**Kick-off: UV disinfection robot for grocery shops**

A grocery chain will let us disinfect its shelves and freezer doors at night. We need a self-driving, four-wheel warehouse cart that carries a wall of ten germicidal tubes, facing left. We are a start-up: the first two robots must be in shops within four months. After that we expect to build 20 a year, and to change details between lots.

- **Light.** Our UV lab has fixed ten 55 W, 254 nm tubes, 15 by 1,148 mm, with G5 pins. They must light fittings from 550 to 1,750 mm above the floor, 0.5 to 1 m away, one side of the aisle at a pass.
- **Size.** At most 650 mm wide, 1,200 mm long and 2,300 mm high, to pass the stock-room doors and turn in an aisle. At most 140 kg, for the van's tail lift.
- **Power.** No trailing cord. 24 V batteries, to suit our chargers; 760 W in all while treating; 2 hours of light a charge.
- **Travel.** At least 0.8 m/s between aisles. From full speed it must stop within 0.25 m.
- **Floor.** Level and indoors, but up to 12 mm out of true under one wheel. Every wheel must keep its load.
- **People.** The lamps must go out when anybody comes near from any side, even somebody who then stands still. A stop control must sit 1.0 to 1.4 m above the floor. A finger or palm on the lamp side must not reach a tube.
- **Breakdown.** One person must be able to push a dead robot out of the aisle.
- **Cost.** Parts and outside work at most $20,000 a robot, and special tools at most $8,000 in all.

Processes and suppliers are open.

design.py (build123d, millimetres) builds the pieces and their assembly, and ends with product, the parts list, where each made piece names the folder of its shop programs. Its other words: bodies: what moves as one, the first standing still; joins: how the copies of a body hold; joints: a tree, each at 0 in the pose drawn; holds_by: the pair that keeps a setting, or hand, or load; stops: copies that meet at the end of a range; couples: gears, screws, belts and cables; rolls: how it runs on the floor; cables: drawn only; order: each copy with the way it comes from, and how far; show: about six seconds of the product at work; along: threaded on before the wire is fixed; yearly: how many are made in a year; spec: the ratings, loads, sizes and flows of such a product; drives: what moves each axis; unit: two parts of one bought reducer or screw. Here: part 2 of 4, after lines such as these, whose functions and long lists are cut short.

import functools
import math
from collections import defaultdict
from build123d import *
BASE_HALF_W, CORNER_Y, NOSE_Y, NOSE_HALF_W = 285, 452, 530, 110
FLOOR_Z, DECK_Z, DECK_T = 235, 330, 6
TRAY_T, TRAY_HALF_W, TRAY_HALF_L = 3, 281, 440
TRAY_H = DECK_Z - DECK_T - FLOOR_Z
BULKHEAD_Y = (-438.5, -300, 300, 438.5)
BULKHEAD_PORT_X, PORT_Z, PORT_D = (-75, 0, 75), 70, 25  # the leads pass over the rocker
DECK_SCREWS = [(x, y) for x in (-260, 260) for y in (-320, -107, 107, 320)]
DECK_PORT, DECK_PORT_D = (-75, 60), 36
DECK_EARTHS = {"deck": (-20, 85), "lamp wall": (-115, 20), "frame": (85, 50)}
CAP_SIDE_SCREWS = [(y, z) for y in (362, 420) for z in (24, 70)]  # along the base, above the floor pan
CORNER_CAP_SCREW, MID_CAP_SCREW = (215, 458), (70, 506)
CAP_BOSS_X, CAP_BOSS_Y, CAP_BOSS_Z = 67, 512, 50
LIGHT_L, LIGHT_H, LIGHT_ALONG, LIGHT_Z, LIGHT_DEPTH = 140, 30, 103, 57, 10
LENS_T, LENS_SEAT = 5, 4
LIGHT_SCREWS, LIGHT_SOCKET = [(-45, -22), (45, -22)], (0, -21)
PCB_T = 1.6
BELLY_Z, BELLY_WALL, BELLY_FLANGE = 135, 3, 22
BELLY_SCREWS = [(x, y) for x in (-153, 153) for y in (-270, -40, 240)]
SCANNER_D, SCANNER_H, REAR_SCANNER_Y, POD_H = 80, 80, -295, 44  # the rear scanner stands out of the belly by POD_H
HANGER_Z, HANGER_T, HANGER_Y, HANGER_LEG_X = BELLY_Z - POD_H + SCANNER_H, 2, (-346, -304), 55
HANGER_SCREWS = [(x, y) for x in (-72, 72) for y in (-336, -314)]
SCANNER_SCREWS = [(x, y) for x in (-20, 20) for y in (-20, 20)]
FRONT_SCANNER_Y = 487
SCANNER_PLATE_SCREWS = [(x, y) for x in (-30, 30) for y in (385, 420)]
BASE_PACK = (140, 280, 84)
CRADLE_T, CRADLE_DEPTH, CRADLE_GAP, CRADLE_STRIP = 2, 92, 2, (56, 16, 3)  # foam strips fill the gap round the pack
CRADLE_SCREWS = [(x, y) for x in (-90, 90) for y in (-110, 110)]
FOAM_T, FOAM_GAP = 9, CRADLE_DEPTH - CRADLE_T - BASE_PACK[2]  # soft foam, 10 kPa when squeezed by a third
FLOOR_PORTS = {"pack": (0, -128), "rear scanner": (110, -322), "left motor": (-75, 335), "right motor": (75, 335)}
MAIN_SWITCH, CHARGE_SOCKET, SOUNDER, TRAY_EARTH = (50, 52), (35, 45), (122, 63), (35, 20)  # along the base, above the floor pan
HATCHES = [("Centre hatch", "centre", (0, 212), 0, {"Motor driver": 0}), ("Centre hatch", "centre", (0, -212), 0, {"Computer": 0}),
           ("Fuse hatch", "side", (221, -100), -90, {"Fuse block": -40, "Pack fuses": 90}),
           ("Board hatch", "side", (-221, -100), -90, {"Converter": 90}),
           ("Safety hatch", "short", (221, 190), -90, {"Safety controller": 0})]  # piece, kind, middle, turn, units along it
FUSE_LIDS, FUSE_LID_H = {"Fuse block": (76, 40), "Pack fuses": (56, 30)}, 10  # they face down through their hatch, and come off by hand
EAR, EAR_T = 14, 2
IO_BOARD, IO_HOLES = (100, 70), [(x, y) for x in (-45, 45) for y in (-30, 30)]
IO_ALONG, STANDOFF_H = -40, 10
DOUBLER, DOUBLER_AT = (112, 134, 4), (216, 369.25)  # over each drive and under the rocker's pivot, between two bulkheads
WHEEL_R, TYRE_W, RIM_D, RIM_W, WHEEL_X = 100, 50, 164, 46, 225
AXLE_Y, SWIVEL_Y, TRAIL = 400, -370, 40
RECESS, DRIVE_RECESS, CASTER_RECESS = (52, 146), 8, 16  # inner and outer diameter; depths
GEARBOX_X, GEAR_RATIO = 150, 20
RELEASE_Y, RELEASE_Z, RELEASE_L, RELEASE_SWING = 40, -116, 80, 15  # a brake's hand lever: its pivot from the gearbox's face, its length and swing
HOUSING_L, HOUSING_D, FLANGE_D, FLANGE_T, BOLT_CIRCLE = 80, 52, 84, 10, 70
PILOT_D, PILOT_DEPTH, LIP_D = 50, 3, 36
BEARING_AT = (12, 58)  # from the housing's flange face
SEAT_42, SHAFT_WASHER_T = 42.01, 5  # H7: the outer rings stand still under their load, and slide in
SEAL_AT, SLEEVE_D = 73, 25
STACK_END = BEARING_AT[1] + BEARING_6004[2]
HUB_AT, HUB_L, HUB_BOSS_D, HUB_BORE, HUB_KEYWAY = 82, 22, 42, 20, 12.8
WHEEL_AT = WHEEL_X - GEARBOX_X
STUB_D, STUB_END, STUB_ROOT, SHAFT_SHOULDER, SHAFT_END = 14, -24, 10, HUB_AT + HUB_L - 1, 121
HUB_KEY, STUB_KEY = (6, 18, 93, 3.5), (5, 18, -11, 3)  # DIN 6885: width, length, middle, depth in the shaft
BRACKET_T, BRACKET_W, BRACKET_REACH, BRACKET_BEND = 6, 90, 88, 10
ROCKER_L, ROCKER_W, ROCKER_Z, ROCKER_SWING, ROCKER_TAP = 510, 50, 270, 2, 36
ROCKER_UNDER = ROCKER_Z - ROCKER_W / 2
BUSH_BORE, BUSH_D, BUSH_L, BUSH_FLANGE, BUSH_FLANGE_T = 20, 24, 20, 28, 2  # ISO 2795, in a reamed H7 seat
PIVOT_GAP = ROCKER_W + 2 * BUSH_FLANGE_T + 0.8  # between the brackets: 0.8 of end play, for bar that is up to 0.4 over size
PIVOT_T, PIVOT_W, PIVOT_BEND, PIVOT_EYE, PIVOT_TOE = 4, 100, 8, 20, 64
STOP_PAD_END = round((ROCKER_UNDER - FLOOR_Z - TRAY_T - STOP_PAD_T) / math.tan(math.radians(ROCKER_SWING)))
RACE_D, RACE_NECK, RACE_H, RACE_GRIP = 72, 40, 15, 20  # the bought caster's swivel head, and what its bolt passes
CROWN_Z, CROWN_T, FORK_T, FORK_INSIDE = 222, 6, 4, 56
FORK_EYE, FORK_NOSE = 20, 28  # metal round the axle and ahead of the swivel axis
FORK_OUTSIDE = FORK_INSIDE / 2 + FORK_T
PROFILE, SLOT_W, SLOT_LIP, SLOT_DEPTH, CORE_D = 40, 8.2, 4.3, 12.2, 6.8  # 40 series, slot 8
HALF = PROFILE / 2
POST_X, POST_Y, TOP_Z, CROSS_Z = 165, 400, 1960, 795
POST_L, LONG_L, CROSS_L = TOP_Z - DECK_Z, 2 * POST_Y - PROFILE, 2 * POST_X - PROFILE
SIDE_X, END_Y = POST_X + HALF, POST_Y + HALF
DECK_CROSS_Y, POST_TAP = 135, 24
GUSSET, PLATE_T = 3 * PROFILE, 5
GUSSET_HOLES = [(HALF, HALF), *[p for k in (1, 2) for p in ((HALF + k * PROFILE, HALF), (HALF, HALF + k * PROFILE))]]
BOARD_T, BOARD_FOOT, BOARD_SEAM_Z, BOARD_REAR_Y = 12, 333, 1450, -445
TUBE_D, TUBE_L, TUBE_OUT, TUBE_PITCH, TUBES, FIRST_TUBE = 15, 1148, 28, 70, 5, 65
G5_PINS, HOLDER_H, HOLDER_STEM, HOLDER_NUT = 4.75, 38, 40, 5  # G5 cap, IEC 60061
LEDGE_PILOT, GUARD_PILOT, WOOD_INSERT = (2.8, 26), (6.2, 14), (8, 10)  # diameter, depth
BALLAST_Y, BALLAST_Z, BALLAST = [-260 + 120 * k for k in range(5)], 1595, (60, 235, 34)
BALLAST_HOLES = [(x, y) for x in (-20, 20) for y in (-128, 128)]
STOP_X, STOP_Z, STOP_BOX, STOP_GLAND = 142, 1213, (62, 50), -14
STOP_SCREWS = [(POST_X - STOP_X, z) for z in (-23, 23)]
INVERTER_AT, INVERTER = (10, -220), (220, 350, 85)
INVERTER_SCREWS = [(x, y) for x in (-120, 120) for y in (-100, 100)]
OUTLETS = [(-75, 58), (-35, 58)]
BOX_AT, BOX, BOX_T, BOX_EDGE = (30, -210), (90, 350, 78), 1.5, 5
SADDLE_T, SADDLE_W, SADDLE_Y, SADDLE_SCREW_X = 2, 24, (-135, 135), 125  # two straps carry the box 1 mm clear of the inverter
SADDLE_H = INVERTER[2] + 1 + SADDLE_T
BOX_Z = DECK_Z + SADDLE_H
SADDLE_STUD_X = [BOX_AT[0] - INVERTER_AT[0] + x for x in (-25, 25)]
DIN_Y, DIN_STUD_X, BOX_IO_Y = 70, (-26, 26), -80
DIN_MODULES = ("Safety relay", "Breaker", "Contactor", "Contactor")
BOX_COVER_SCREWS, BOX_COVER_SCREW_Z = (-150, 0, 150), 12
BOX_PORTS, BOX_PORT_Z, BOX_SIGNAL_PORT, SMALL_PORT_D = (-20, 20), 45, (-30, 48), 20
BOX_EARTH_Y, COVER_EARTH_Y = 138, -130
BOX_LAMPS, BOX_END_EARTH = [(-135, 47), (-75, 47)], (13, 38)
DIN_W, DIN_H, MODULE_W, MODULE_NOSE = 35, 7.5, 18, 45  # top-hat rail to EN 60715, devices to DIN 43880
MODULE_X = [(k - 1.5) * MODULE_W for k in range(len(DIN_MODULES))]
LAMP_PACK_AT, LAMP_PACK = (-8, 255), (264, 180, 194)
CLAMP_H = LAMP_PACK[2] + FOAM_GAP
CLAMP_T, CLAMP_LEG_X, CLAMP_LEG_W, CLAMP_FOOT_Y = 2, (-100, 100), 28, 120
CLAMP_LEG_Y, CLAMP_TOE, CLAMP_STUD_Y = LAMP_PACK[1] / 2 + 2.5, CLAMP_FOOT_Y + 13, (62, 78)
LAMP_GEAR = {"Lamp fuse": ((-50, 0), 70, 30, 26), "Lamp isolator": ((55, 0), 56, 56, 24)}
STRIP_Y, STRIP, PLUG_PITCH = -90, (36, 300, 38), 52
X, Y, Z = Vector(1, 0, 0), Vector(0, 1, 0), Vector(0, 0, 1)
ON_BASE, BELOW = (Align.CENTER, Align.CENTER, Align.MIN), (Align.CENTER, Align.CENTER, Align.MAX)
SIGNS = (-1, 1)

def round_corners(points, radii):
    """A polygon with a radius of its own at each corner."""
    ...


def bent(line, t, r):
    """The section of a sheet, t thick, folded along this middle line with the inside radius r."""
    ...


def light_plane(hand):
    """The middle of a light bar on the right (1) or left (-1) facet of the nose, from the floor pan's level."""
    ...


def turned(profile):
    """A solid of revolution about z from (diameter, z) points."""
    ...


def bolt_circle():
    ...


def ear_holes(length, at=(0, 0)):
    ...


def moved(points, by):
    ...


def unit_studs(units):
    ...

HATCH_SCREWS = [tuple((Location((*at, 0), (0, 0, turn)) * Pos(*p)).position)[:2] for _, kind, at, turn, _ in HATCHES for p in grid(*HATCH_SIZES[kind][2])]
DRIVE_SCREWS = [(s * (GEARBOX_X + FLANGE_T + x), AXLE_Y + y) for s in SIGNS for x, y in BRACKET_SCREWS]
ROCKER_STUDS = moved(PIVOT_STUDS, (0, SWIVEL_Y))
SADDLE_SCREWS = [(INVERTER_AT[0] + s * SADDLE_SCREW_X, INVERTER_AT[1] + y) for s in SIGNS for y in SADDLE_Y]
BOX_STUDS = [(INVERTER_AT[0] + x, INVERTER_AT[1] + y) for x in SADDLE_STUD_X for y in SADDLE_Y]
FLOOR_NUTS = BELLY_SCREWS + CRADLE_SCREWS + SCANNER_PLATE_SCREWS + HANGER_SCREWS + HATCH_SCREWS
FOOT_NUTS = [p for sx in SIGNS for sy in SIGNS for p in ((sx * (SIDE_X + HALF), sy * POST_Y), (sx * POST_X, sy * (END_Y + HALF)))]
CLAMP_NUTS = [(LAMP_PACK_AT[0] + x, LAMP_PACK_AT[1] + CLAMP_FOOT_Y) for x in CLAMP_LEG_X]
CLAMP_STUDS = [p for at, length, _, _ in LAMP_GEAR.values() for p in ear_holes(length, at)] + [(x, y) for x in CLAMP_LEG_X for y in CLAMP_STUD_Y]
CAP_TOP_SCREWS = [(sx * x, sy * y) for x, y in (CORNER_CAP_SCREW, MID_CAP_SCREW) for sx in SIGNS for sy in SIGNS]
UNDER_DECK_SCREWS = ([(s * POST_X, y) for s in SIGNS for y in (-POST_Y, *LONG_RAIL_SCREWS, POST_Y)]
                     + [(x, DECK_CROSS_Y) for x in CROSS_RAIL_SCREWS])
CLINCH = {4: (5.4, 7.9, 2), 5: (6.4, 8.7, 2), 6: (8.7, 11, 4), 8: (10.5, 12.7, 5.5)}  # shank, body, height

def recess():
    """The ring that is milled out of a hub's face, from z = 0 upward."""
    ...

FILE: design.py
def make_switch_box_cover():
    t, (w, length, h) = BOX_T, BOX
    x = (w - t) / 2
    with BuildPart() as cover:
        with BuildSketch(Plane.XZ):
            add(bent([(-x, 1), (-x, h - t / 2), (x, h - t / 2), (x, 1)], t, BOX_EDGE))
        extrude(amount=length / 2, both=True)
        with BuildSketch(Plane.YZ), Locations(*[(y, BOX_COVER_SCREW_Z) for y in BOX_COVER_SCREWS]):
            Circle(2.5)
        extrude(amount=w, both=True, mode=Mode.SUBTRACT)
        with Locations(*[Plane((w / 2, y, z), z_dir=X) for y, z in BOX_LAMPS]):
            Hole(6.1, t)
        with BuildSketch(Plane.YZ.offset(-w / 2)), Locations((BOX_SIGNAL_PORT[0], 0)):  # it drops over the grommet
            SlotCenterToCenter(2 * BOX_SIGNAL_PORT[1], SMALL_PORT_D + 8, rotation=90)
        extrude(amount=t, mode=Mode.SUBTRACT)
        with Locations((MODULE_X[DIN_MODULES.index("Breaker")], DIN_Y, h)):  # the breaker's toggle and test button stand out here
            Box(MODULE_W + 1, MODULE_NOSE + 1.5, 2 * t, mode=Mode.SUBTRACT)
        with Locations((0, COVER_EARTH_Y, h)):
            Hole(2.5, t)
    return cover.part


def make_saddle():
    """It stands on the deck astride the inverter."""
    t, x, top, toe = SADDLE_T, INVERTER[0] / 2 + 1 + SADDLE_T / 2, SADDLE_H - SADDLE_T / 2, SADDLE_SCREW_X + 8
    with BuildPart() as saddle:
        with BuildSketch(Plane.XZ):
            add(bent([(-toe, t / 2), (-x, t / 2), (-x, top), (x, top), (x, t / 2), (toe, t / 2)], t, t))
        extrude(amount=SADDLE_W / 2, both=True)
        with Locations(*[(s * SADDLE_SCREW_X, 0) for s in SIGNS]):
            Hole(2.75)
        with Locations(*[(u, 0) for u in SADDLE_STUD_X]):
            Hole(2)
    return saddle.part


def make_battery_clamp():
    """A plate on the lamp battery, z = 0 its underside, with two legs down to the deck rail."""
    t, rail = CLAMP_T, PROFILE - CLAMP_H + CLAMP_T / 2
    with BuildPart() as clamp:
        with BuildSketch(*[Plane.YZ.offset(x) for x in CLAMP_LEG_X]):
            add(bent([(-CLAMP_TOE, rail), (-CLAMP_LEG_Y, rail), (-CLAMP_LEG_Y, t / 2), (0, t / 2)], t, t))
        extrude(amount=CLAMP_LEG_W / 2, both=True)
        with BuildSketch():
            RectangleRounded(LAMP_PACK[0], 2 * CLAMP_LEG_Y - 3 * t - 2, 5)
        extrude(amount=t)
        with Locations(*[(x, -CLAMP_FOOT_Y) for x in CLAMP_LEG_X]):
            Hole(4.5)
        with Locations(*CLAMP_STUDS):
            Hole(2, t)
    return clamp.part


def make_clamp_leg():
    """It draws the front of that plate down to the deck."""
    t, deck = CLAMP_T, CLAMP_T / 2 - CLAMP_H
    with BuildPart() as leg:
        with BuildSketch(Plane.YZ):
            add(bent([(CLAMP_STUD_Y[0] - 8, 1.5 * t), (CLAMP_LEG_Y, 1.5 * t), (CLAMP_LEG_Y, deck), (CLAMP_TOE, deck)], t, t))
        extrude(amount=CLAMP_LEG_W / 2, both=True)
        with Locations((0, CLAMP_FOOT_Y)):
            Hole(4.5)
        with Locations(*[(0, y) for y in CLAMP_STUD_Y]):
            Hole(2.25)
    return leg.part


# ================================================================ standard parts
def hexagon(flats):
    return RegularPolygon(flats / 2, 6, major_radius=False, mode=Mode.PRIVATE)


def make_screw(kind, d, length):
    """ISO 7380 button, ISO 4762 cap, ISO 10642 countersunk or ISO 7045 pan head."""
    tip = [(0, -length), (0.8 * d, -length), (d, 0.1 * d - length)]
    wide, cap = {3: (5.6, 5.5), 4: (7.6, 7), 5: (9.5, 8.5), 6: (10.5, 10), 8: (14, 13), 16: (28, 24)}[d]
    head, top, key = {"button": ([(d, 0), (wide, 0), (wide, 0.08 * d), (0.9 * wide, 0.22 * d), (0.7 * wide, 0.41 * d), (0.42 * wide, 0.55 * d)], 0.55 * d, 0.62 * d),
                      "pan": ([(d, 0), (wide, 0), (wide, 0.36 * d), (0.57 * wide, 0.8 * d)], 0.8 * d, 0.6 * d),
                      "cap": ([(d, 0), (cap, 0), (cap, 0.9 * d), (0.9 * cap, d)], d, 0.8 * d),
                      "countersunk": ([(d, -0.62 * d), (2.24 * d, 0)], 0, 0.62 * d)}[kind]
    with BuildPart() as screw:
        add(turned(tip + head + [(0, top)]))
        with BuildSketch(Plane.XY.offset(top)):
            add(hexagon(key))
        extrude(amount=-0.35 * d, mode=Mode.SUBTRACT)
    return screw.part


def make_washer_screw(d, length, washer, t):
    """A button head screw with a captive washer, which bears on z = 0."""
    with BuildPart() as screw:
        with Locations((0, 0, t)):
            add(make_screw("button", d, length))
        Cylinder(washer / 2, t, align=ON_BASE)
    return screw.part


def make_bolt(d, length, flats, height):
    """ISO 4017."""
    with BuildPart() as bolt:
        with BuildSketch():
            add(hexagon(flats))
        extrude(amount=height)
        add(turned([(0, -length), (d - 1.2, -length), (d, 0.6 - length), (d, 0), (0, 0)]))
    return bolt.part


def make_stud(d, length):
    """Self-clinching; its flush head lies on z = 0."""
    return turned([(0, 0), (d, 0), (d, length - 0.12 * d), (0.76 * d, length), (0, length)])


def make_tapping_screw(d, length, countersunk=False):
    head = [(d, -d / 2), (2 * d, 0), (0, 0)] if countersunk else [(d, 0), (1.89 * d, 0), (1.89 * d, 0.48 * d), (1.28 * d, 0.83 * d), (0, 0.83 * d)]
    with BuildPart() as screw:
        add(turned([(0, -length), (0.15 * d, -length), (d, (1.2 if countersunk else 0.8) * d - length), *head]))
        with Locations((0, 0, head[-1][1])), PolarLocations(0, 2, angular_range=180):
            Box(d, 0.2 * d, 0.7 * d, mode=Mode.SUBTRACT)
    return screw.part


def make_nut(d, flats, height, collar=0, dome=False):
    with BuildPart() as nut:
        with BuildSketch():
            add(hexagon(flats))
        extrude(amount=height)
        if collar:
            Cylinder(0.47 * flats, height + collar, align=ON_BASE)
        if dome:
            with Locations((0, 0, height + collar)):
                Sphere(0.47 * flats, arc_size1=0, align=ON_BASE)
        Hole(d / 2, 1.2 * d if dome else None)
    return nut.part


def make_ring(outside, bore, height):
    with BuildPart() as ring:
        Cylinder(outside / 2, height, align=ON_BASE)
        Hole(bore / 2)
    return ring.part


def make_clinch_nut(d):
    shank, body, height = CLINCH[d]
    return turned([(d, -0.9), (shank, -0.9), (shank, 0), (body, 0), (body, height), (d, height)])


def make_slot_nut(d):
    """Its face bears under the lips of the slot; x runs along the slot. A sprung ball keeps it where it is pushed."""
    with BuildPart() as nut:
        with BuildSketch(Plane.YZ):
            side = [(6.5, -6), (9.4, -3), (9.4, 0), (3.9, 0), (3.9, 2.5)]
            Polygon(*side, *[(-u, v) for u, v in side[::-1]], align=None)
        extrude(amount=10, both=True)
        Hole(d / 2)
        with Locations((7, 0, SLOT_LIP - SLOT_DEPTH + 2.05)):
            Sphere(2)
    return nut.part


def make_wood_insert():
    d, length = WOOD_INSERT
    return turned([(4, -length), (GUARD_PILOT[0] - 0.2, -length), (d, 1.5 - length), (d, 0), (4, 0)])


def make_circlip(groove, bore, t):
    with BuildPart() as clip:
        add(make_ring(groove, bore, t))
        Box(groove, 7, 3 * t, align=(Align.MIN, Align.CENTER, Align.CENTER), mode=Mode.SUBTRACT)
    return clip.part


def make_key(width, length):
    with BuildPart() as key:
        with BuildSketch(Plane.YZ):
            SlotOverall(length, width, rotation=90)
        extrude(amount=width)
    return key.part


def make_lip_seal():
    return turned([(42.05, 0), (42.05, 7), (SLEEVE_D, 7), (SLEEVE_D, 2), (28, 2), (28, 5), (38, 5), (38, 0)])


def make_grommet(hole, wall):
    return turned([(hole - 4, -2), (hole + 4, -2), (hole + 4, 0), (hole, 0), (hole, wall), (hole + 4, wall), (hole + 4, wall + 2), (hole - 4, wall + 2)])


def make_ring_lug(d):
    """For 1.5 to 2.5 mm2; its barrel ends 2 d + 6 from the screw."""
    with BuildPart() as lug:
        with BuildSketch():
            Circle(d / 2 + 2.8)
            Rectangle(2 * d + 5, 4, align=(Align.MIN, Align.CENTER))
            Circle(d / 2 + 0.2, mode=Mode.SUBTRACT)
        extrude(amount=1)
        with Locations(Plane((2 * d, 0, 2.1), z_dir=X)):
            Cylinder(2.05, 6, align=ON_BASE)
    return lug.part


def make_gland():
    """M20 x 1.5 to EN 62444; it bears on z = 0."""
    with BuildPart() as gland:
        add(make_nut(7, 24, 14, 8))
        add(turned([(7, -9), (20, -9), (20, 0), (7, 0)]))
    return gland.part


def make_cable_tie():
    """Round a post and the board behind it."""
    with BuildPart() as tie:
        with BuildSketch():
            RectangleRounded(PROFILE + BOARD_T + 2.6, PROFILE + 2.6, 1.3)
            with Locations((0, HALF + 3)):
                Rectangle(8, 5)
            Rectangle(PROFILE + BOARD_T, PROFILE, mode=Mode.SUBTRACT)
        extrude(amount=2.4, both=True)
    return tie.part


def make_bush():
    """The underside of its flange lies on z = 0."""
    foot = BUSH_FLANGE_T - BUSH_L
    return turned([(BUSH_BORE + 0.02, foot), (BUSH_D - 0.6, foot), (BUSH_D + 0.04, foot + 0.5), (BUSH_D + 0.04, 0), (BUSH_FLANGE, 0),
                   (BUSH_FLANGE, BUSH_FLANGE_T), (BUSH_BORE + 0.02, BUSH_FLANGE_T)])


# ---------------------------------------------------------------- bought caster
def make_caster_race():
    """The fixed half of the swivel head hangs under z = 0."""
    foot = CROWN_Z - CROWN_T - ROCKER_UNDER
    return turned([(16.5, 0), (RACE_D, 0), (RACE_D, -RACE_H), (RACE_NECK, -RACE_H), (RACE_NECK, foot), (27, foot), (27, -RACE_GRIP), (16.5, -RACE_GRIP)])


def make_caster_fork():
    """The origin is on the swivel axis, on top of the crown."""
    axle, back = WHEEL_R - CROWN_Z, -TRAIL - FORK_EYE
    with BuildPart() as fork:
        with BuildSketch(Plane.YZ):
            add(round_corners([(back, 0), (back, axle - FORK_EYE), (13 - TRAIL, axle - FORK_EYE), (FORK_NOSE, -35), (FORK_NOSE, 0)], [0, 18, 20, 20]))
            with Locations((-TRAIL, axle)):
                Circle(6.15, mode=Mode.SUBTRACT)
        extrude(amount=FORK_OUTSIDE, both=True)
        fillet(fork.edges().filter_by(Axis.Y).group_by(Axis.Z)[-1], FORK_T)
        with Locations((0, 0, -CROWN_T)):
            Box(FORK_INSIDE, 200, 200, align=BELOW, mode=Mode.SUBTRACT)
        Cylinder(RACE_D / 2, ROCKER_UNDER - RACE_H - CROWN_Z - 0.1, align=ON_BASE)
        Hole(RACE_NECK / 2 + 0.05)
    return fork.part


def make_caster_hub():
    face = RIM_W / 2
    with BuildPart() as hub:
        Cylinder(RIM_D / 2, RIM_W)
        chamfer(hub.edges().filter_by(GeomType.CIRCLE), 1)
        Hole(10.05)
        with Locations(Plane.XY.offset(face - CASTER_RECESS), Plane.YX.offset(face - CASTER_RECESS)):
            add(recess(), mode=Mode.SUBTRACT)
    return hub.part


# ---------------------------------------------------------------- gearmotor, z outward from the gearbox's face
def make_gearbox():
    with BuildPart() as case:
        add(turned([(30, 2.5), (PILOT_D - 1, 2.5), (PILOT_D - 0.03, 2), (PILOT_D - 0.03, 0), (FLANGE_D, 0), (FLANGE_D, -16), (76, -18), (76, -52),
                    (9, -52), (9, -49), (62, -49), (62, -19), (30, -19)]))
        with Locations(*bolt_circle()):
            Hole(3, 13)
    return case.part


def make_gearbox_output():
    with BuildPart() as output:
        add(turned([(0, -34.7), (14.4, -34.7), (14.4, -48.95), (60, -48.95), (60, -19.05), (29.9, -19.05), (29.9, 2), (STUB_D, 2), (STUB_D, STUB_END - 2), (0, STUB_END - 2)]))
        with Locations((0, 0, STUB_END)):
            Box(9.3, STUB_KEY[0], 30, align=(Align.MIN, Align.CENTER, Align.MIN), mode=Mode.SUBTRACT)
    return output.part


def make_motor_stator():
    with BuildPart() as stator:
        add(turned([(8.1, -52), (76, -52), (76, -58), (72, -58), (72, -106), (8.1, -106), (8.1, -100.2), (39, -100.2), (39, -59.8), (8.1, -59.8)]))
        with Locations((40, 0, -80)):  # cable outlet
            Box(16, 24, 30)
    return stator.part


def make_motor_rotor():
    """Sun pinion, magnets, brake disc and encoder disc on one shaft."""
    steps = [(14, -35), (14, -47), (8, -47), (8, -60), (38, -60), (38, -100), (8, -100), (8, -110), (48, -110), (48, -114), (8, -114),
             (8, -131), (30, -131), (30, -133), (8, -133), (8, -135)]
    return turned([(0, -35), *steps, (0, -135)])


def make_motor_brake():
    with BuildPart() as brake:
        add(turned([(50, -106), (64, -106), (64, -126), (10, -126), (10, -114.3), (50, -114.3)]))
        with Locations((0, RELEASE_Y - 2, RELEASE_Z)):  # lug for the hand release
            Box(18, 18, 12)
        with Locations((0, RELEASE_Y + 4, RELEASE_Z)):
            Box(10.2, 20, 14, mode=Mode.SUBTRACT)
    return brake.part


def make_brake_lever():
    """It reaches to the nose; swung outward it latches past centre, holds the brake off and opens a switch."""
    with BuildPart() as lever:
        with Locations(Plane((0, RELEASE_Y, RELEASE_Z), x_dir=Y, z_dir=X)):
            Cylinder(5, 10)
            Box(RELEASE_L, 4, 10, align=(Align.MIN, Align.CENTER, Align.CENTER))
            with Locations((RELEASE_L, 0)):
                Cylinder(8, 22)
    return lever.part


def make_motor_encoder():
    return turned([(36, -126), (46, -126), (46, -138), (42, -140), (0, -140), (0, -137), (36, -137)])


# ---------------------------------------------------------------- electrical units
def make_unit(length, width, height, fins=0, lid=None):
    """A case with an ear at each end; a fuse holder's lid stands out on the side of its ears."""
    with BuildPart() as unit:
        Box(length, width, height, align=ON_BASE)
        fillet(unit.edges().filter_by(Axis.Z), 3)
        Box(length + 2 * EAR, min(width - 8, 40), EAR_T, align=ON_BASE)
        with Locations(*ear_holes(length)):
            Hole(2.25)
        if fins:
            with Locations((0, 0, height)), GridLocations((length - 20) / fins, 0, fins, 1):
                Box(6, width, 16, mode=Mode.SUBTRACT)
        if lid:
            with BuildSketch():
                RectangleRounded(*lid, 3)
            extrude(amount=-FUSE_LID_H)
    return unit.part


def make_isolator_knob():
    with BuildPart() as knob:
        Cylinder(20, 5, align=ON_BASE)
        with BuildSketch():
            SlotOverall(40, 10)
        extrude(amount=16)
    return knob.part


def make_block(length, width, height):
    with BuildPart() as block:
        Box(length, width, height, align=ON_BASE)
        fillet(block.edges(), 4)
    return block.part


def make_lamp_battery():
    with BuildPart() as pack:
        add(make_block(*LAMP_PACK))
        with Locations((0, 0, LAMP_PACK[2] - 28)):  # seam of the lid
            Box(LAMP_PACK[0], LAMP_PACK[1], 2, mode=Mode.SUBTRACT)
            Box(LAMP_PACK[0] - 4, LAMP_PACK[1] - 4, 2)
        with Locations(*[Plane((LAMP_PACK[0] / 2, y, 140), z_dir=X) for y in (-45, 45)]):  # terminals under their boots
            Cylinder(11, 12, align=ON_BASE)
    return pack.part


def outlet_slots():
    """NEMA 5-15 blades."""
    with BuildSketch() as slots:
        with GridLocations(12.7, 0, 2, 1):
            Rectangle(1.5, 6.4)
        with Locations((0, -12)):
            Circle(2.4)
    return slots.sketch


def make_plug(width, depth, height):
    with BuildPart() as plug:
        with Locations((0, -3)):
            Box(width, depth, height, align=ON_BASE)
        fillet(plug.edges().filter_by(Axis.Z) + plug.edges().group_by(Axis.Z)[-1], 5)
        with BuildSketch():
            add(outlet_slots())
        extrude(amount=-16)
    return plug.part


def make_inverter():
    w, length, h = INVERTER
    rear, front = Plane.XZ.offset(length / 2), Plane.XZ.offset(-length / 2)
    with BuildPart() as case:
        Box(w, length, h, align=ON_BASE)
        chamfer(case.edges().filter_by(Axis.Y).group_by(Axis.Z)[-1], 5)
        with BuildSketch(Plane.XZ), Locations((0, h / 2)), GridLocations(w, 10, 2, 7):  # cooling ribs
            Rectangle(8, 5)
        extrude(amount=length / 2 - 6, both=True, mode=Mode.SUBTRACT)
        with Locations(*[(0, s * (length / 2 - 4), h / 2) for s in SIGNS]):  # seams of the end plates
            Box(w, 1, h, mode=Mode.SUBTRACT)
            Box(w - 8, 1, h - 4)
        Box(w + 40, length - 120, EAR_T, align=ON_BASE)
        with Locations(*INVERTER_SCREWS):
            Hole(2.75)
        with BuildSketch(rear):  # bezel round the controls, frames round the outlets, and the end plate's screws
            with Locations((46, h / 2)):
                RectangleRounded(108, h - 10, 3)
                RectangleRounded(102, h - 16, 1, mode=Mode.SUBTRACT)
            with Locations(*moved(OUTLETS, (0, -3))):
                RectangleRounded(39, 42, 3)
                RectangleRounded(35, 38, 1, mode=Mode.SUBTRACT)
            with Locations((0, h / 2)), GridLocations(w - 12, h - 22, 2, 2):
                Circle(3)
        extrude(amount=2)
        with BuildSketch(rear):  # slot, display and rocker switch
            with Locations((48, 16)):
                Rectangle(84, 10)
            with Locations((58, 45)):
                Rectangle(68, 18)
            with Locations((10, 64)):
                Rectangle(14, 18)
        extrude(amount=-3, mode=Mode.SUBTRACT)
        with BuildSketch(rear), Locations(*OUTLETS):
            add(outlet_slots())
        extrude(amount=-17, mode=Mode.SUBTRACT)
        with BuildSketch(rear):  # breaker buttons and pilot lamp
            with Locations(*[(x, 19) for x, _ in OUTLETS]):
                Circle(13)
            with Locations((10, 47)):
                Circle(3)
        extrude(amount=8)
        with BuildSketch(front), Locations((40, 55), (80, 55), (-90, 30)):  # DC terminals and earth stud
            Circle(9)
        extrude(amount=-16)
        with BuildSketch(front), Locations((-25, 44)):  # fan
            Circle(32)
            Circle(12, mode=Mode.SUBTRACT)
        extrude(amount=4, mode=Mode.SUBTRACT)
    return case.part


PLUG_Y = [(k - 2) * PLUG_PITCH for k in range(5)]


def make_power_strip():
    with BuildPart() as strip:
        add(make_block(*STRIP))
        Box(20, STRIP[1] + 2 * EAR, PLATE_T, align=ON_BASE)
        with Locations(*[(0, y) for y, _ in ear_holes(STRIP[1])]):
            Hole(2.75)
        with BuildSketch(Plane.XY.offset(STRIP[2])), Locations(*[(0, y) for y in PLUG_Y]):
            add(outlet_slots())
        extrude(amount=-17, mode=Mode.SUBTRACT)
    return strip.part


def make_din_rail():
    with BuildPart() as rail:
        with BuildSketch(Plane.YZ):
            add(bent([(-DIN_W / 2, DIN_H - 0.5), (-13, DIN_H - 0.5), (-13, 0.5), (13, 0.5), (13, DIN_H - 0.5), (DIN_W / 2, DIN_H - 0.5)], 1, 0.8))
        extrude(amount=38, both=True)
        with Locations(*[(x, 0) for x in DIN_STUD_X]):
            Hole(2.25)
    return rail.part


def make_din_module(height=60, toggle=False):
    """A modular device to DIN 43880; z = 0 lies on the rail."""
    nose = MODULE_NOSE / 2
    side = [(DIN_W / 2 + 0.1, 0), (DIN_W / 2 + 0.1, -1), (DIN_W / 2 - 0.6, -1), (DIN_W / 2 + 0.6, -4), (42, -4), (42, 40), (nose, 40), (nose, height)]
    with BuildPart() as module:
        with BuildSketch(Plane.YZ):
            Polygon(*side, *[(-u, v) for u, v in side[::-1]], align=None)
        extrude(amount=MODULE_W / 2 - 0.2, both=True)
        if toggle:
            with Locations((0, -6, height)):
                Box(10, 8, 6, align=ON_BASE)
            with Locations((0, 13, height)):  # test button
                Cylinder(3, 2, align=ON_BASE)
    return module.part


def make_panel_device(thread, head, proud, depth):
    """A switch, socket or lamp on a threaded neck; the panel's face lies on z = 0."""
    return turned([(0, -depth), (thread, -depth), (thread, 0), (head, 0), (head, proud - 1.5), (head - 3, proud), (0, proud)])


def make_stop_box():
    side, depth = STOP_BOX
    with BuildPart() as box:
        Box(side, side, depth, align=ON_BASE)
        fillet(box.edges().filter_by(Axis.Z), 5)
        fillet(box.edges().group_by(Axis.Z)[-1], 2)
        with Locations((0, 0, depth)):
            with Locations(*STOP_SCREWS):
                CounterBoreHole(2.75, 5.25, depth - PLATE_T)
            with Locations(*[(-x, y) for x, y in STOP_SCREWS]):
                Hole(4, 4)
            Cylinder(14.5, 8, align=ON_BASE)
        with Locations((0, 0, depth + 8)):
            Hole(11.15, 30)  # 22.3 mm, IEC 60947-5-1
        with Locations((STOP_GLAND, 0)):  # gland, beside the post
            Cylinder(10, 24, align=BELOW)
    return box.part


def make_stop_button():
    with BuildPart() as button:
        Cylinder(11.1, 22, align=BELOW)
        Cylinder(20, 13, align=ON_BASE)
        fillet(button.edges().group_by(Axis.Z)[-1], 7)
    return button.part


def make_ballast():
    w, length, h = BALLAST
    with BuildPart() as case:
        Box(w, length, h, align=ON_BASE)
        fillet(case.edges().filter_by(Axis.Y).group_by(Axis.Z)[-1], 4)
        Box(w, length + 40, 1, align=ON_BASE)
        with Locations(*BALLAST_HOLES):
            Hole(2.25)
    return case.part


def make_uv_tube():
    end = TUBE_L / 2
    with BuildPart() as tube:
        Cylinder(TUBE_D / 2, TUBE_L)
        with Locations((0, 0, end - 7), (0, 0, 7 - end)):
            Cylinder(TUBE_D / 2 + 0.4, 14)
        with Locations((0, 0, end), (0, 0, -end)), GridLocations(0, G5_PINS, 1, 2):
            Cylinder(1.2, 14)
    return tube.part


def make_lamp_holder():
    """The pins enter along the slot from -x, and a quarter turn locks them."""
    with BuildPart() as holder:
        Cylinder(12, HOLDER_H, align=ON_BASE)
        chamfer(holder.edges().group_by(Axis.Z)[-1], 1.5)
        Cylinder(5, HOLDER_STEM, align=BELOW)
        with Locations((0, 0, HOLDER_H)):
            Hole(G5_PINS / 2 + 1.22, 8)
            Box(15, 2.8, 16, align=(Align.MAX, Align.CENTER, Align.CENTER), mode=Mode.SUBTRACT)
    return holder.part


def make_scanner():
    """It hangs under z = 0; the waist is its window."""
    d, height = SCANNER_D, SCANNER_H
    with BuildPart() as scanner:
        add(turned([(0, 0), (d, 0), (d, -0.45 * height), (d - 6, -0.5 * height), (d - 10, 6 - height), (d - 6, 5 - height), (d - 8, -height), (0, -height)]))
        with Locations(*SCANNER_SCREWS):
            Hole(2, 10)
    return scanner.part


def make_cap_unit(lenses):
    """The stereo camera or the radio; its ears lie on z = 0, and +z is outward."""
    with BuildPart() as unit:
        with Locations((0, 0, 10)):
            Box(116, 28, 26, align=BELOW)
        fillet(unit.edges().filter_by(Axis.Z), 6)
        Box(2 * CAP_BOSS_X + 12, 14, 3, align=BELOW)
        with GridLocations(2 * CAP_BOSS_X, 0, 2, 1):
            Hole(2)
        if lenses:
            with GridLocations(90, 0, 2, 1):
                Cylinder(8, 17, align=ON_BASE)
    return unit.part


def make_motion_detector():
    with BuildPart() as detector:
        Cylinder(18, 16, align=ON_BASE)
        with Locations((0, 0, 16)):
            Sphere(13, arc_size1=0, align=ON_BASE)
        with BuildSketch(), Locations((13, 0)):
            SlotCenterToCenter(26, 14)
        extrude(amount=PLATE_T)
        with Locations((26, 0)):
            Hole(2.75)
    return detector.part


# ================================================================ where each copy stands, and how it goes in
PLACES, BODIES, LOADED = defaultdict(list), defaultdict(list), defaultdict(list)
JOINS, ORDER, PROFILES, LUGS = [], [], {}, {}
SIDES = {"left": -1, "right": 1}
TRAY_TOP, UNDER_DECK, WALL_X = FLOOR_Z + TRAY_T, DECK_Z - DECK_T, -SIDE_X - BOARD_T


def seat(at, out=Z, x=None):
    """The place at this point whose z points out of the face."""
    return Location(Plane(tuple(at), x_dir=x, z_dir=out))


def copies(piece, *places, body="frame", join=None):
    """Names new copies of a piece; join is the copy that they are joined to, and how."""
    names = []
    for place in places:
        PLACES[piece].append(place)
        names.append(f"{piece}-{len(PLACES[piece])}")
    BODIES[body] += names
    if join:
        JOINS.extend([name, *join] for name in names)
    return names


def put(names, way=None, travel=60):
    return {"put": names} if way is None else {"put": names, "from": [round(v, 6) for v in way], "travel": travel}


def fit(piece, points, out, travel=60, **words):
    """Copies at these points, which come in along their own axis."""
    return put(copies(piece, *[seat(p, out) for p in points], **words), out, travel)


def group(name, *steps):
    ORDER.append({"group": name, "steps": list(steps)})
    return ["@" + name]


def level(points, z):
    return [(x, y, z) for x, y in points]


def world(place, points, z=0):
    return [(place * Pos(x, y, z)).position for x, y in points]


def profile(piece, place, length):
    """A length of profile whose slot nuts are loaded from its end."""
    name, = copies(piece, place)
    PROFILES[name] = place, length
    return group(name + " with nuts", put([name]), put(LOADED[name], Plane(place).z_dir, length + 20))


def slot_nuts(points, out, d=8):
    """A nut in the slot behind each of these points on a profile's face."""
    for point in points:
        for name, (place, length) in PROFILES.items():
            local = Plane(place).to_local_coords(Vector(point) - out * HALF)
            if math.hypot(local.X, local.Y) < 1 and 0 < local.Z < length:
                LOADED[name] += copies(f"Slot nut M{d}", seat(Vector(point) - out * SLOT_LIP, out, Plane(place).z_dir))


def slot_screws(points, out, grip, screw="Frame screw M8x16 with thread lock", d=8, travel=40):
    slot_nuts(points, out, d)
    return fit(screw, [Vector(p) + out * grip for p in points], out, travel)


def earth_lugs(name, place, turns, d):
    """The places of the lugs that lie on a toothed washer; LUGS keeps the first two corners of each one's wire."""
    lugs = [place * Pos(0, 0, 1 + k) * Rot(0, 0, turn) for k, turn in enumerate(turns)]
    LUGS[name] = [world(lug, [(2 * d + 6, 0), (2 * d + 24, 0)], 2.1) for lug in lugs]
    return lugs


def earth_point(name, place, t, turns, sheet=None):
    """A stud pressed into this sheet, or else a screw; on it a toothed washer on bare metal, a lug for each wire, and a lock nut."""
    out, at = Plane(place).z_dir, lambda z: place * Pos(0, 0, t + z)
    pin = put(copies("Earth stud", place, join=(sheet, "press")), -out, 24) if sheet else fit("Earth screw", [place.position], -out, 20)
    return [pin, put(copies("Toothed lock washer", at(0)), out, 21), *[put(copies("Earth lug", lug), out, 20) for lug in earth_lugs(name, at(0), turns, 5)],
            put(copies("Earth nut", at(1 + len(turns))), out, 19)]


def frame_earth(name, place, turns):
    """Lugs and a toothed washer strung on a screw, which goes into a slot nut."""
    out = Plane(place).z_dir
    slot_nuts([place.position], out)
    return put(group(name + " earth", put(copies("Frame earth screw", place * Pos(0, 0, 1 + len(turns)))),
                     *[put(copies("Frame earth lug", lug), -out, 15) for lug in earth_lugs(name, place, turns, 8)[::-1]],
                     put(copies("Frame earth washer", place), -out, 15)), out, 30)


def gusset(corner, a, b, out):
    place = seat(corner, out, a if a.cross(b).dot(out) > 0 else b)
    return [put(copies("Gusset", place), out, 30), slot_screws(world(place, GUSSET_HOLES), out, PLATE_T)]


def corner_bracket(corner, a, b, second="Frame screw M8x16 with thread lock"):
    corner = Vector(corner)
    return [put(copies("Corner bracket", seat(corner, a.cross(b), a)), (a + b).normalized(), 80),
            slot_screws([corner + b * HALF], a, PLATE_T, travel=60), slot_screws([corner + a * HALF], b, PLATE_T, second, travel=60)]


# ---------------------------------------------------------------- chassis
TRAY, = copies("Chassis tray", Pos(0, 0, FLOOR_Z))
chassis, clinch = [put([TRAY])], dict(join=(TRAY, "press"))
DOUBLER_TOP, weld = TRAY_TOP + DOUBLER[2], dict(join=(TRAY, "weld"))  # stitch welds, TIG
for k, y in enumerate(sorted(BULKHEAD_Y, key=abs)):
    e = math.copysign(1, y)
    chassis.append(put(copies("Bulkhead", seat((0, y + TRAY_T / 2, TRAY_TOP), -Y, X), **weld), e * Y, 170))
    if k < 2:
        plates = [seat((s * DOUBLER_AT[0] * (e > 0), e * DOUBLER_AT[1], TRAY_TOP + DOUBLER[2] / 2), s * Z, s * X) for s in (SIGNS if e > 0 else [1])]
        chassis.append(put(copies("Drive doubler" if e > 0 else "Caster doubler", *plates, **weld), e * Y, 170))
chassis.append(fit("Clinch nut M5", level(FLOOR_NUTS, TRAY_TOP), Z, 100, **clinch))
chassis.append(put(copies("Rocker stud M8x25", *[Pos(*p) for p in level(ROCKER_STUDS, FLOOR_Z)], **clinch), -Z))
for k, s in enumerate(SIGNS, 1):
    chassis.append(put(copies("Drive stud M8x25", *[seat((x, y, DOUBLER_TOP), -Z) for x, y in DRIVE_SCREWS if x * s > 0], join=(f"Drive doubler-{k}", "press")), Z, 100))
for s in SIGNS:
    lip_nuts = copies("Clinch nut M6", *[seat((x, y, UNDER_DECK - TRAY_T), -Z) for x, y in DECK_SCREWS if x * s > 0], **clinch)
    chassis += [{"put": lip_nuts, "path": [[0, 0, -10], [-30 * s, 0, 0], [0, 0, 40]]},
                fit("Clinch nut M4", [(s * (TRAY_HALF_W - TRAY_T), e * y, FLOOR_Z + z) for e in SIGNS for y, z in CAP_SIDE_SCREWS], -s * X, 20, **clinch)]
chassis.append(fit("Floor grommet", level(FLOOR_PORTS.values(), FLOOR_Z), Z, 100, join=(TRAY, "snap")))
for k, y in enumerate(sorted(BULKHEAD_Y, key=abs)):
    way = Y * math.copysign(1, y)
    chassis.append(fit("Floor grommet", [Vector(x, y, FLOOR_Z + PORT_Z) - way * TRAY_T / 2 for x in BULKHEAD_PORT_X], way, 20, join=(f"Bulkhead-{k + 1}", "snap")))
ORDER += chassis + earth_point("tray", seat((TRAY_HALF_W, TRAY_EARTH[0], FLOOR_Z + TRAY_EARTH[1]), -X, -Y), TRAY_T, (0,))

scanner_at = Pos(0, FRONT_SCANNER_Y, FLOOR_Z - TRAY_T)
ORDER += [put(group("front scanner", put(copies("Scanner plate", scanner_at)), put(copies("Safety scanner", scanner_at), -Z),
                    fit("Screw M4x12", world(scanner_at, SCANNER_SCREWS, TRAY_T), Z)), -Z),
          fit("Screw M5x12 with nylon patch", level(SCANNER_PLATE_SCREWS, FLOOR_Z - TRAY_T), -Z)]

# ---------------------------------------------------------------- drives
for side, s in SIDES.items():
    out, wheel, rotor = s * X, side + " wheel", side + " rotor"
    axle = seat((s * GEARBOX_X, AXLE_Y, WHEEL_R), out, Z)
    along = lambda z: axle * Pos(0, 0, z)
    housing, = copies("Bearing housing", axle)
    shaft, = copies("Wheel shaft", axle, body=wheel)
    spindle = group(side + " spindle", put([shaft]),
                    *[put(copies("Bearing 6004 inner ring", along(z), body=wheel, join=(shaft, "press")) + copies("Bearing 6004 outer ring", along(z)), way * out, 80)
                      for z, way in zip(BEARING_AT, SIGNS)])
    gearmotor = [name for piece, body in (("Gearbox", "frame"), ("Gearbox output", wheel), ("Motor stator", "frame"), ("Motor rotor", rotor),
                                          ("Motor encoder", "frame")) for name in copies(piece, axle, body=body)]
    forward = axle * Rot(0, 0, 180 * (s > 0))  # each brake is clocked so that its lever points to the nose
    gearmotor += copies("Motor brake", forward) + copies("Brake lever", forward, body=side + " brake lever")
    drive = group(side + " drive", put([housing]), put(spindle, out, 120),
                  put(copies("Circlip 42", along(STACK_END + 0.15), join=(housing, "snap")), out),
                  put(copies("Seal sleeve", along(STACK_END), body=wheel), out),
                  put(copies("Lip seal", along(SEAL_AT), join=(housing, "press")), out),
                  put(copies("Hub key", axle * Pos(10 - HUB_KEY[3], 0, HUB_KEY[2]), body=wheel), Z),
                  put(copies("Gearbox key", axle * Pos(STUB_D / 2 - STUB_KEY[3], 0, STUB_KEY[2]), body=wheel), Z),
                  put(gearmotor, -out), put(copies("Drive bracket", axle * Pos(0, 0, FLANGE_T)), out, 130),
                  fit("Gearbox screw with thread lock", world(axle, bolt_circle(), FLANGE_T + BRACKET_T), out, 140))
    hub, = copies("Drive hub", axle * Pos(0, 0, WHEEL_AT), body=wheel)
    rim = group(side + " drive wheel", put([hub]), put(copies("Tyre", axle * Pos(0, 0, WHEEL_AT), body=wheel, join=(hub, "glue")), out))
    bolts = [p for p in DRIVE_SCREWS if p[0] * s > 0]
    ORDER += [put(drive, -Z, 200),
              {"put": copies("Lock nut M8", *[seat(p, -Z) for p in level(bolts, FLOOR_Z - BRACKET_T)]), "path": [[0, 0, -20], [150 * s, 0, 0]]},
              put(rim, out, 120), put(copies("Shaft washer", axle * Pos(0, 0, HUB_AT + HUB_L), body=wheel), out),
              put(copies("Dome nut with thread lock", axle * Pos(0, 0, HUB_AT + HUB_L + SHAFT_WASHER_T), body=wheel), out)]

# ---------------------------------------------------------------- rocker and casters
ROCKER, = copies("Rocker", Pos(0, SWIVEL_Y, ROCKER_Z), body="rocker")
on_pivot = lambda e, y: seat((0, SWIVEL_Y + e * y, ROCKER_Z), e * Y, X)
rocker = group("rocker", put([ROCKER]),
               *[put(copies("Rocker bush", on_pivot(e, ROCKER_W / 2), body="rocker", join=(ROCKER, "press")), e * Y, 30) for e in SIGNS],
               put(copies("Pivot sleeve", on_pivot(1, -PIVOT_GAP / 2)), Y, 70),
               *[put(copies("Pivot bracket", Location((0, SWIVEL_Y, DOUBLER_TOP), (0, 0, 90 - 90 * e))), e * Y) for e in SIGNS],
               put(copies("Bolt M12x80", on_pivot(-1, PIVOT_GAP / 2 + PIVOT_T)), -Y, 100),
               put(copies("Lock nut M12", on_pivot(1, PIVOT_GAP / 2 + PIVOT_T)), Y))
ORDER += [put(copies("Rocker pad", *[Pos(s * (STOP_PAD_END - ROCKER_W / 2), SWIVEL_Y, TRAY_TOP) for s in SIGNS], join=(TRAY, "glue")), Z, 100),
          put(rocker, Z, 110), fit("Lock nut M8", level(ROCKER_STUDS, DOUBLER_TOP + PIVOT_T), Z, 90)]
for side, s in SIDES.items():
    swivel, wheel = side + " swivel", side + " caster wheel"
    head, middle = Pos(s * WHEEL_X, SWIVEL_Y, ROCKER_UNDER), seat((s * WHEEL_X, SWIVEL_Y - TRAIL, WHEEL_R), X, Y)
    along = lambda z: middle * Pos(0, 0, z)
    hub, = copies("Caster hub", middle, body=wheel)
    tyre, = copies("Caster tyre", middle, body=wheel, join=(hub, "glue"))  # it comes bonded on
    ORDER += [put(copies("Caster race", head, body="rocker") + copies("Caster fork", Pos(s * WHEEL_X, SWIVEL_Y, CROWN_Z), body=swivel), -Z),
              fit("Caster screw with thread lock", world(head, [(0, 0)], -RACE_GRIP), -Z, 80, body="rocker"),
              put([hub, tyre] + copies("Caster axle tube", along(-FORK_INSIDE / 2), body=swivel), -Z, 150),
              put(copies("Bolt M12x80", seat(along(-FORK_OUTSIDE).position, -X, Y), body=swivel), -X, 90),
              put(copies("Axle washer", along(FORK_OUTSIDE), body=swivel), X),
              put(copies("Dome nut with thread lock", along(FORK_OUTSIDE + 2.5), body=swivel), X)]

# ---------------------------------------------------------------- what the base hides
for piece, _, at, turn, units in HATCHES:
    place = Location((*at, FLOOR_Z - TRAY_T), (0, 0, turn))
    hatch, = copies(piece, place)
    steps = [put([hatch]), fit("Stud M4x12", world(place, unit_studs(units)), Z, join=(hatch, "press")),
             *[put(copies(name, place * Pos(along, 0, TRAY_T)), Z) for name, along in units.items()],
             fit("Lock nut M4", world(place, unit_studs(units), TRAY_T + EAR_T), Z)]
    if piece == "Board hatch":
        BASE_BOARD = place * Pos(IO_ALONG, 0, STANDOFF_H)
        steps += [fit("Standoff", world(BASE_BOARD, IO_HOLES, -STANDOFF_H), Z, join=(hatch, "press")), put(copies("IO board", BASE_BOARD), Z),
                  fit("Board screw M3x6", world(BASE_BOARD, IO_HOLES, PCB_T), Z)]
    ORDER.append(put(group(hatch + " fitted", *steps), -Z, 70))
ORDER.append(fit("Screw M5x12 with nylon patch", level(HATCH_SCREWS, FLOOR_Z - TRAY_T), -Z))
for piece, nut, s, (y, z) in (("Main switch", "Panel nut M22", 1, MAIN_SWITCH), ("Charge socket", "Panel nut M20", -1, CHARGE_SOCKET),
                              ("Sounder", "Panel nut M12", 1, SOUNDER)):
    ORDER += [fit(piece, [(s * TRAY_HALF_W, y, FLOOR_Z + z)], s * X), fit(nut, [(s * (TRAY_HALF_W - TRAY_T), y, FLOOR_Z + z)], -s * X, 45)]
cradle_z = FLOOR_Z - CRADLE_DEPTH
cradle, = copies("Battery cradle", Pos(0, 0, cradle_z))
strips = [put(copies("Cradle strip", seat(way * (size / 2 + CRADLE_GAP) + Z * (cradle_z + 15), -way, Z.cross(way)), join=(cradle, "glue")), Z, 100)
          for axis, size in zip((X, Y), BASE_PACK) for way in (axis, -axis)]
pack = group("base battery", put([cradle]), *strips, put(copies("Base battery", Pos(0, 0, cradle_z + CRADLE_T)), Z, 120),
             put(copies("Battery pad", Pos(0, 0, cradle_z + CRADLE_T + BASE_PACK[2]), join=("Base battery-1", "glue")), Z))
pod_at = Pos(0, REAR_SCANNER_Y, HANGER_Z)
pod = group("rear scanner", put(copies("Scanner hanger", Pos(0, 0, HANGER_Z))), put(copies("Rear scanner", pod_at), -Z),
            fit("Screw M4x8 with nylon patch", world(pod_at, SCANNER_SCREWS, HANGER_T), Z, 80))
ORDER += [put(pack, -Z, 250), fit("Screw M5x12 with nylon patch", level(CRADLE_SCREWS, FLOOR_Z - CRADLE_T), -Z, 120),
          put(pod, -Z, 150), fit("Screw M5x12 with nylon patch", level(HANGER_SCREWS, FLOOR_Z - HANGER_T), -Z, 120),
          put(copies("Belly cover", Pos(0, 0, FLOOR_Z)), -Z, 250), fit("Belly screw with nylon patch", level(BELLY_SCREWS, FLOOR_Z - BELLY_WALL), -Z, 120)]

# ---------------------------------------------------------------- deck, posts and caps
DECK, = copies("Deck plate", Pos(0, 0, UNDER_DECK))
CORNERS = [(sx, sy) for sy in SIGNS for sx in SIGNS]
long_rail = lambda s, z: profile("Long rail", seat((s * POST_X, -LONG_L / 2, z), Y, X), LONG_L)
cross_rail = lambda y, z: profile("Cross rail", seat((-CROSS_L / 2, y, z), X, Y), CROSS_L)
members = [*[long_rail(s, DECK_Z + HALF) for s in SIGNS], cross_rail(DECK_CROSS_Y, DECK_Z + HALF),
           *[profile("Post", Pos(sx * POST_X, sy * POST_Y, DECK_Z), POST_L) for sx, sy in CORNERS]]
deck = group("deck", put([DECK]), fit("Clinch nut M8", level(FOOT_NUTS + CLAMP_NUTS, UNDER_DECK), -Z, join=(DECK, "press")),
             fit("Deck grommet", [(*DECK_PORT, UNDER_DECK)], Z, join=(DECK, "snap")),
             *[step for (name, at), turns in zip(DECK_EARTHS.items(), ((270, 0), (270, 90), (90, 300, 180)))
               for step in earth_point(name, Pos(*at, UNDER_DECK), DECK_T, turns, DECK)],
             *[put(member, Z) for member in members],
             slot_screws([(x, y, DECK_Z) for x, y in UNDER_DECK_SCREWS if abs(y) < POST_Y], -Z, DECK_T),
             fit("Frame screw M8x25 with thread lock", [(sx * POST_X, sy * POST_Y, UNDER_DECK) for sx, sy in CORNERS], -Z),
             frame_earth("cross rail", seat((30, DECK_CROSS_Y - HALF, DECK_Z + HALF), -Y, X), (0, 180)),
             frame_earth("left rail", seat((HALF - POST_X, 60, DECK_Z + HALF), X, Y), (0,)),
             frame_earth("right rail", seat((POST_X - HALF, -30, DECK_Z + HALF), -X, Y), (0, 180)),
             frame_earth("post", seat((POST_X - HALF, -POST_Y, DECK_Z + PROFILE + HALF), -X, Y), (0,)))
ORDER += [put(deck, Z), fit("Deck screw with thread lock", level(DECK_SCREWS, DECK_Z), Z)]

for e, lens, board, mid, unit in ((-1, "Tail light lens", "Tail light board", "Tail cap", "Radio"), (1, "Head light lens", "Head light board", "Nose cap", "Stereo camera")):
    end = Location((0, 0, FLOOR_Z), (0, 0, 90 - 90 * e))
    for hand, piece in ((-1, "Corner cap left"), (1, "Corner cap right")):
        cap, = copies(piece, end)
        light = end * light_plane(hand).location
        out = Plane(light).z_dir
        lamp = group(cap + " with light", put([cap]), put(copies(lens, light * Pos(0, 0, -LENS_SEAT), join=(cap, "glue")), out),
                     put(copies(board, light * Pos(0, 0, -LIGHT_DEPTH - PCB_T)), -out, 150),
                     fit("Light screw", world(light, LIGHT_SCREWS, -LIGHT_DEPTH - PCB_T), -out, 150),
                     fit("Cap insert", world(end, [(hand * CORNER_CAP_SCREW[0], CORNER_CAP_SCREW[1])], TRAY_H), Z, join=(cap, "press")))
        ORDER += [put(lamp, e * Y, 200), fit("Screw M4x12", [(e * hand * BASE_HALF_W, e * y, FLOOR_Z + z) for y, z in CAP_SIDE_SCREWS], e * hand * X)]
    cap, = copies(mid, end)
    bosses = seat((0, e * CAP_BOSS_Y, FLOOR_Z + CAP_BOSS_Z), e * Y, X)
    ORDER.append(put(group(cap + " fitted", put([cap]), put(copies(unit, bosses), -e * Y),
                           fit("Tapping screw 3.5x16", world(bosses, [(s * CAP_BOSS_X, 0) for s in SIGNS], -3), -e * Y),
                           fit("Cap insert", world(end, [(s * MID_CAP_SCREW[0], MID_CAP_SCREW[1]) for s in SIGNS], TRAY_H), Z, join=(cap, "press"))), e * Y, 100))
ORDER.append(fit("Cap screw M4x12", level(CAP_TOP_SCREWS, DECK_Z), Z))

for sx, sy in CORNERS:
    for corner, out in (((sx * SIDE_X, sy * POST_Y, DECK_Z), sx * X), ((sx * POST_X, sy * END_Y, DECK_Z), sy * Y)):
        ORDER += corner_bracket(corner, out, Z, "Frame screw M8x20 with thread lock")

# ---------------------------------------------------------------- deck gear
inverter_at, box_at, clamp_at = Pos(*INVERTER_AT, DECK_Z), Pos(*BOX_AT, BOX_Z), Pos(*LAMP_PACK_AT, DECK_Z + CLAMP_H)
CLAMP, = copies("Battery clamp", clamp_at)
isolator_at = clamp_at * Pos(*LAMP_GEAR["Lamp isolator"][0], CLAMP_T)
clamp = group("battery clamp", put([CLAMP]), fit("Stud M4x12", world(clamp_at, CLAMP_STUDS), Z, join=(CLAMP, "press")),
              put(copies("Clamp leg", *[clamp_at * Pos(x, 0) for x in CLAMP_LEG_X]), Z, 220),
              put(copies("Lamp fuse", clamp_at * Pos(*LAMP_GEAR["Lamp fuse"][0], CLAMP_T)), Z),
              put(copies("Lamp isolator", isolator_at) + copies("Isolator knob", isolator_at * Pos(0, 0, LAMP_GEAR["Lamp isolator"][3]), body="isolator knob"), Z),
              fit("Lock nut M4", world(clamp_at, CLAMP_STUDS, CLAMP_T + EAR_T), Z))
ORDER += [put(copies("Lamp battery", Pos(*LAMP_PACK_AT, DECK_Z)), Z, 300),
          put(copies("Battery pad", clamp_at * Location((0, 0, -FOAM_GAP), (0, 0, 90)), join=("Lamp battery-1", "glue")), Z), put(clamp, Z, 300),
          slot_screws([(x, DECK_CROSS_Y, DECK_Z + PROFILE) for x, _ in CLAMP_NUTS], Z, CLAMP_T, "Frame screw M8x12 with thread lock"),
          fit("Frame screw M8x16 with thread lock", level(CLAMP_NUTS, DECK_Z + CLAMP_T), Z),
          put(copies("Inverter", inverter_at), Z, 300), fit("Screw M5x12 with nylon patch", world(inverter_at, INVERTER_SCREWS, EAR_T), Z, 120),
          *[put(copies(piece, seat((INVERTER_AT[0] + x, INVERTER_AT[1] - INVERTER[1] / 2, DECK_Z + z), -Y, X), join=("Inverter-1", "press")), -Y)
            for piece, (x, z) in zip(("Inverter plug", "Coil supply"), OUTLETS)]]
for y in SADDLE_Y:
    place = inverter_at * Pos(0, y)
    saddle, = copies("Saddle", place)
    studs = fit("Stud M4x12", world(place, [(x, 0) for x in SADDLE_STUD_X], SADDLE_H - SADDLE_T), Z, join=(saddle, "press"))
    ORDER.append(put(group(saddle + " with studs", put([saddle]), studs), Z, 150))
ORDER.append(fit("Screw M5x12 with nylon patch", level(SADDLE_SCREWS, DECK_Z + SADDLE_T), Z, 120))
BOX_TRAY, = copies("Switch box", box_at)
din_studs = [(x, DIN_Y) for x in DIN_STUD_X]
SIGNAL_X, SIGNAL_Y, SIGNAL_Z = BOX_AT[0] - BOX[0] / 2, BOX_AT[1] + BOX_SIGNAL_PORT[0], BOX_Z + BOX_SIGNAL_PORT[1]
box_io = box_at * Pos(0, BOX_IO_Y) * Rot(0, 0, 90)
box_side = lambda s, inset: [(BOX_AT[0] + s * (BOX[0] / 2 - inset), BOX_AT[1] + y, BOX_Z + BOX_COVER_SCREW_Z) for y in BOX_COVER_SCREWS]
box = group("switch box", put([BOX_TRAY]), *[fit("Clinch nut M4", box_side(s, 2 * BOX_T), -s * X, 20, join=(BOX_TRAY, "press")) for s in SIGNS],
            fit("Standoff", world(box_io, IO_HOLES), Z, join=(BOX_TRAY, "press")),
            fit("Stud M4x8", world(box_at, din_studs), Z, join=(BOX_TRAY, "press")),
            *earth_point("box", box_at * Pos(0, BOX_EARTH_Y), BOX_T, (180, 0), BOX_TRAY),
            *earth_point("box end", box_at * seat((BOX_END_EARTH[0], -BOX[1] / 2, BOX_END_EARTH[1]), Y, -X), BOX_T, (0,), BOX_TRAY),
            fit("Box grommet", [(SIGNAL_X + 2 * BOX_T, SIGNAL_Y, SIGNAL_Z)], -X, join=(BOX_TRAY, "snap")),
            put(copies("DIN rail", box_at * Pos(0, DIN_Y, BOX_T)), Z, 100), fit("Lock nut M4", world(box_at, din_studs, BOX_T + 1), Z, 100),
            *[fit(piece, [(BOX_AT[0] + x, BOX_AT[1] + BOX[1] / 2 - inset, BOX_Z + BOX_PORT_Z) for x in BOX_PORTS], out)
              for piece, inset, out in (("Cable gland", 0, Y), ("Gland nut", BOX_T, -Y))],
            put(copies("IO board", box_io * Pos(0, 0, STANDOFF_H)), Z, 100), fit("Board screw M3x6", world(box_io, IO_HOLES, STANDOFF_H + PCB_T), Z, 100))
BOX_COVER, = copies("Switch box cover", box_at)
lamps = [Vector(BOX_AT[0] + BOX[0] / 2, BOX_AT[1] + y, BOX_Z + z) for y, z in BOX_LAMPS]
lid = group("switch box lid", put([BOX_COVER]), fit("Red pilot lamp", lamps[:1], X), fit("Reset button", lamps[1:], X),
            *earth_point("cover", box_at * seat((0, COVER_EARTH_Y, BOX[2]), -Z, Y), BOX_T, (0,), BOX_COVER),
            fit("Panel nut M12", [p - X * BOX_T for p in lamps], -X, 30))
ORDER += [put(box, Z, 200), fit("Lock nut M4", level(BOX_STUDS, BOX_Z + BOX_T), Z, 100)]
for x, piece in zip(MODULE_X, DIN_MODULES):
    ORDER.append(put(copies(piece, box_at * Pos(x, DIN_Y, BOX_T + DIN_H), join=("DIN rail-1", "snap")), Z, 100))
strip_at = Pos(-POST_X, STRIP_Y, DECK_Z + PROFILE)
ORDER += [put(lid, Z, 120), *[fit("Screw M4x8 with nylon patch", box_side(s, 0), s * X, 30) for s in SIGNS], put(copies("Power strip", strip_at), Z, 200),
          slot_screws(world(strip_at, [(0, y) for y, _ in ear_holes(STRIP[1])]), Z, PLATE_T, "Screw M5x16", 5),
          put(copies("Ballast plug", *[strip_at * Pos(0, y, STRIP[2]) for y in PLUG_Y], join=("Power strip-1", "press")), Z)]

# ---------------------------------------------------------------- rails and gussets
for z in (CROSS_Z, TOP_Z):
    for sy in SIGNS:
        ORDER.append(put(cross_rail(sy * POST_Y, z - HALF), sy * Y, 150))
        for sx in SIGNS:
            ORDER += gusset((sx * SIDE_X, sy * END_Y, z), -sx * X, -Z, sy * Y)
LOADED["Cross rail-2"] += copies("Slot cover", seat((0, -END_Y, CROSS_Z - HALF), X, Z))
for sx in SIGNS:
    ORDER.append(put(long_rail(sx, TOP_Z - HALF), Z))
    for sy in SIGNS:
        if sx < 0 and sy < 0:  # the lamp board lies where a gusset would
            ORDER += corner_bracket((-POST_X, HALF - POST_Y, TOP_Z - PROFILE), Y, -Z)
        else:
            ORDER += gusset((sx * SIDE_X, sy * END_Y, TOP_Z), -sy * Y, -Z, sx * X)

# ---------------------------------------------------------------- lamp wall
TUBE_X = WALL_X - TUBE_OUT
wall = [put(copies(piece, seat((WALL_X, 0, 0), X, Y)), None if piece == "Front board" else X) for piece in ("Front board", "Rear lower board", "Rear upper board")]
tubes, guards = [], []
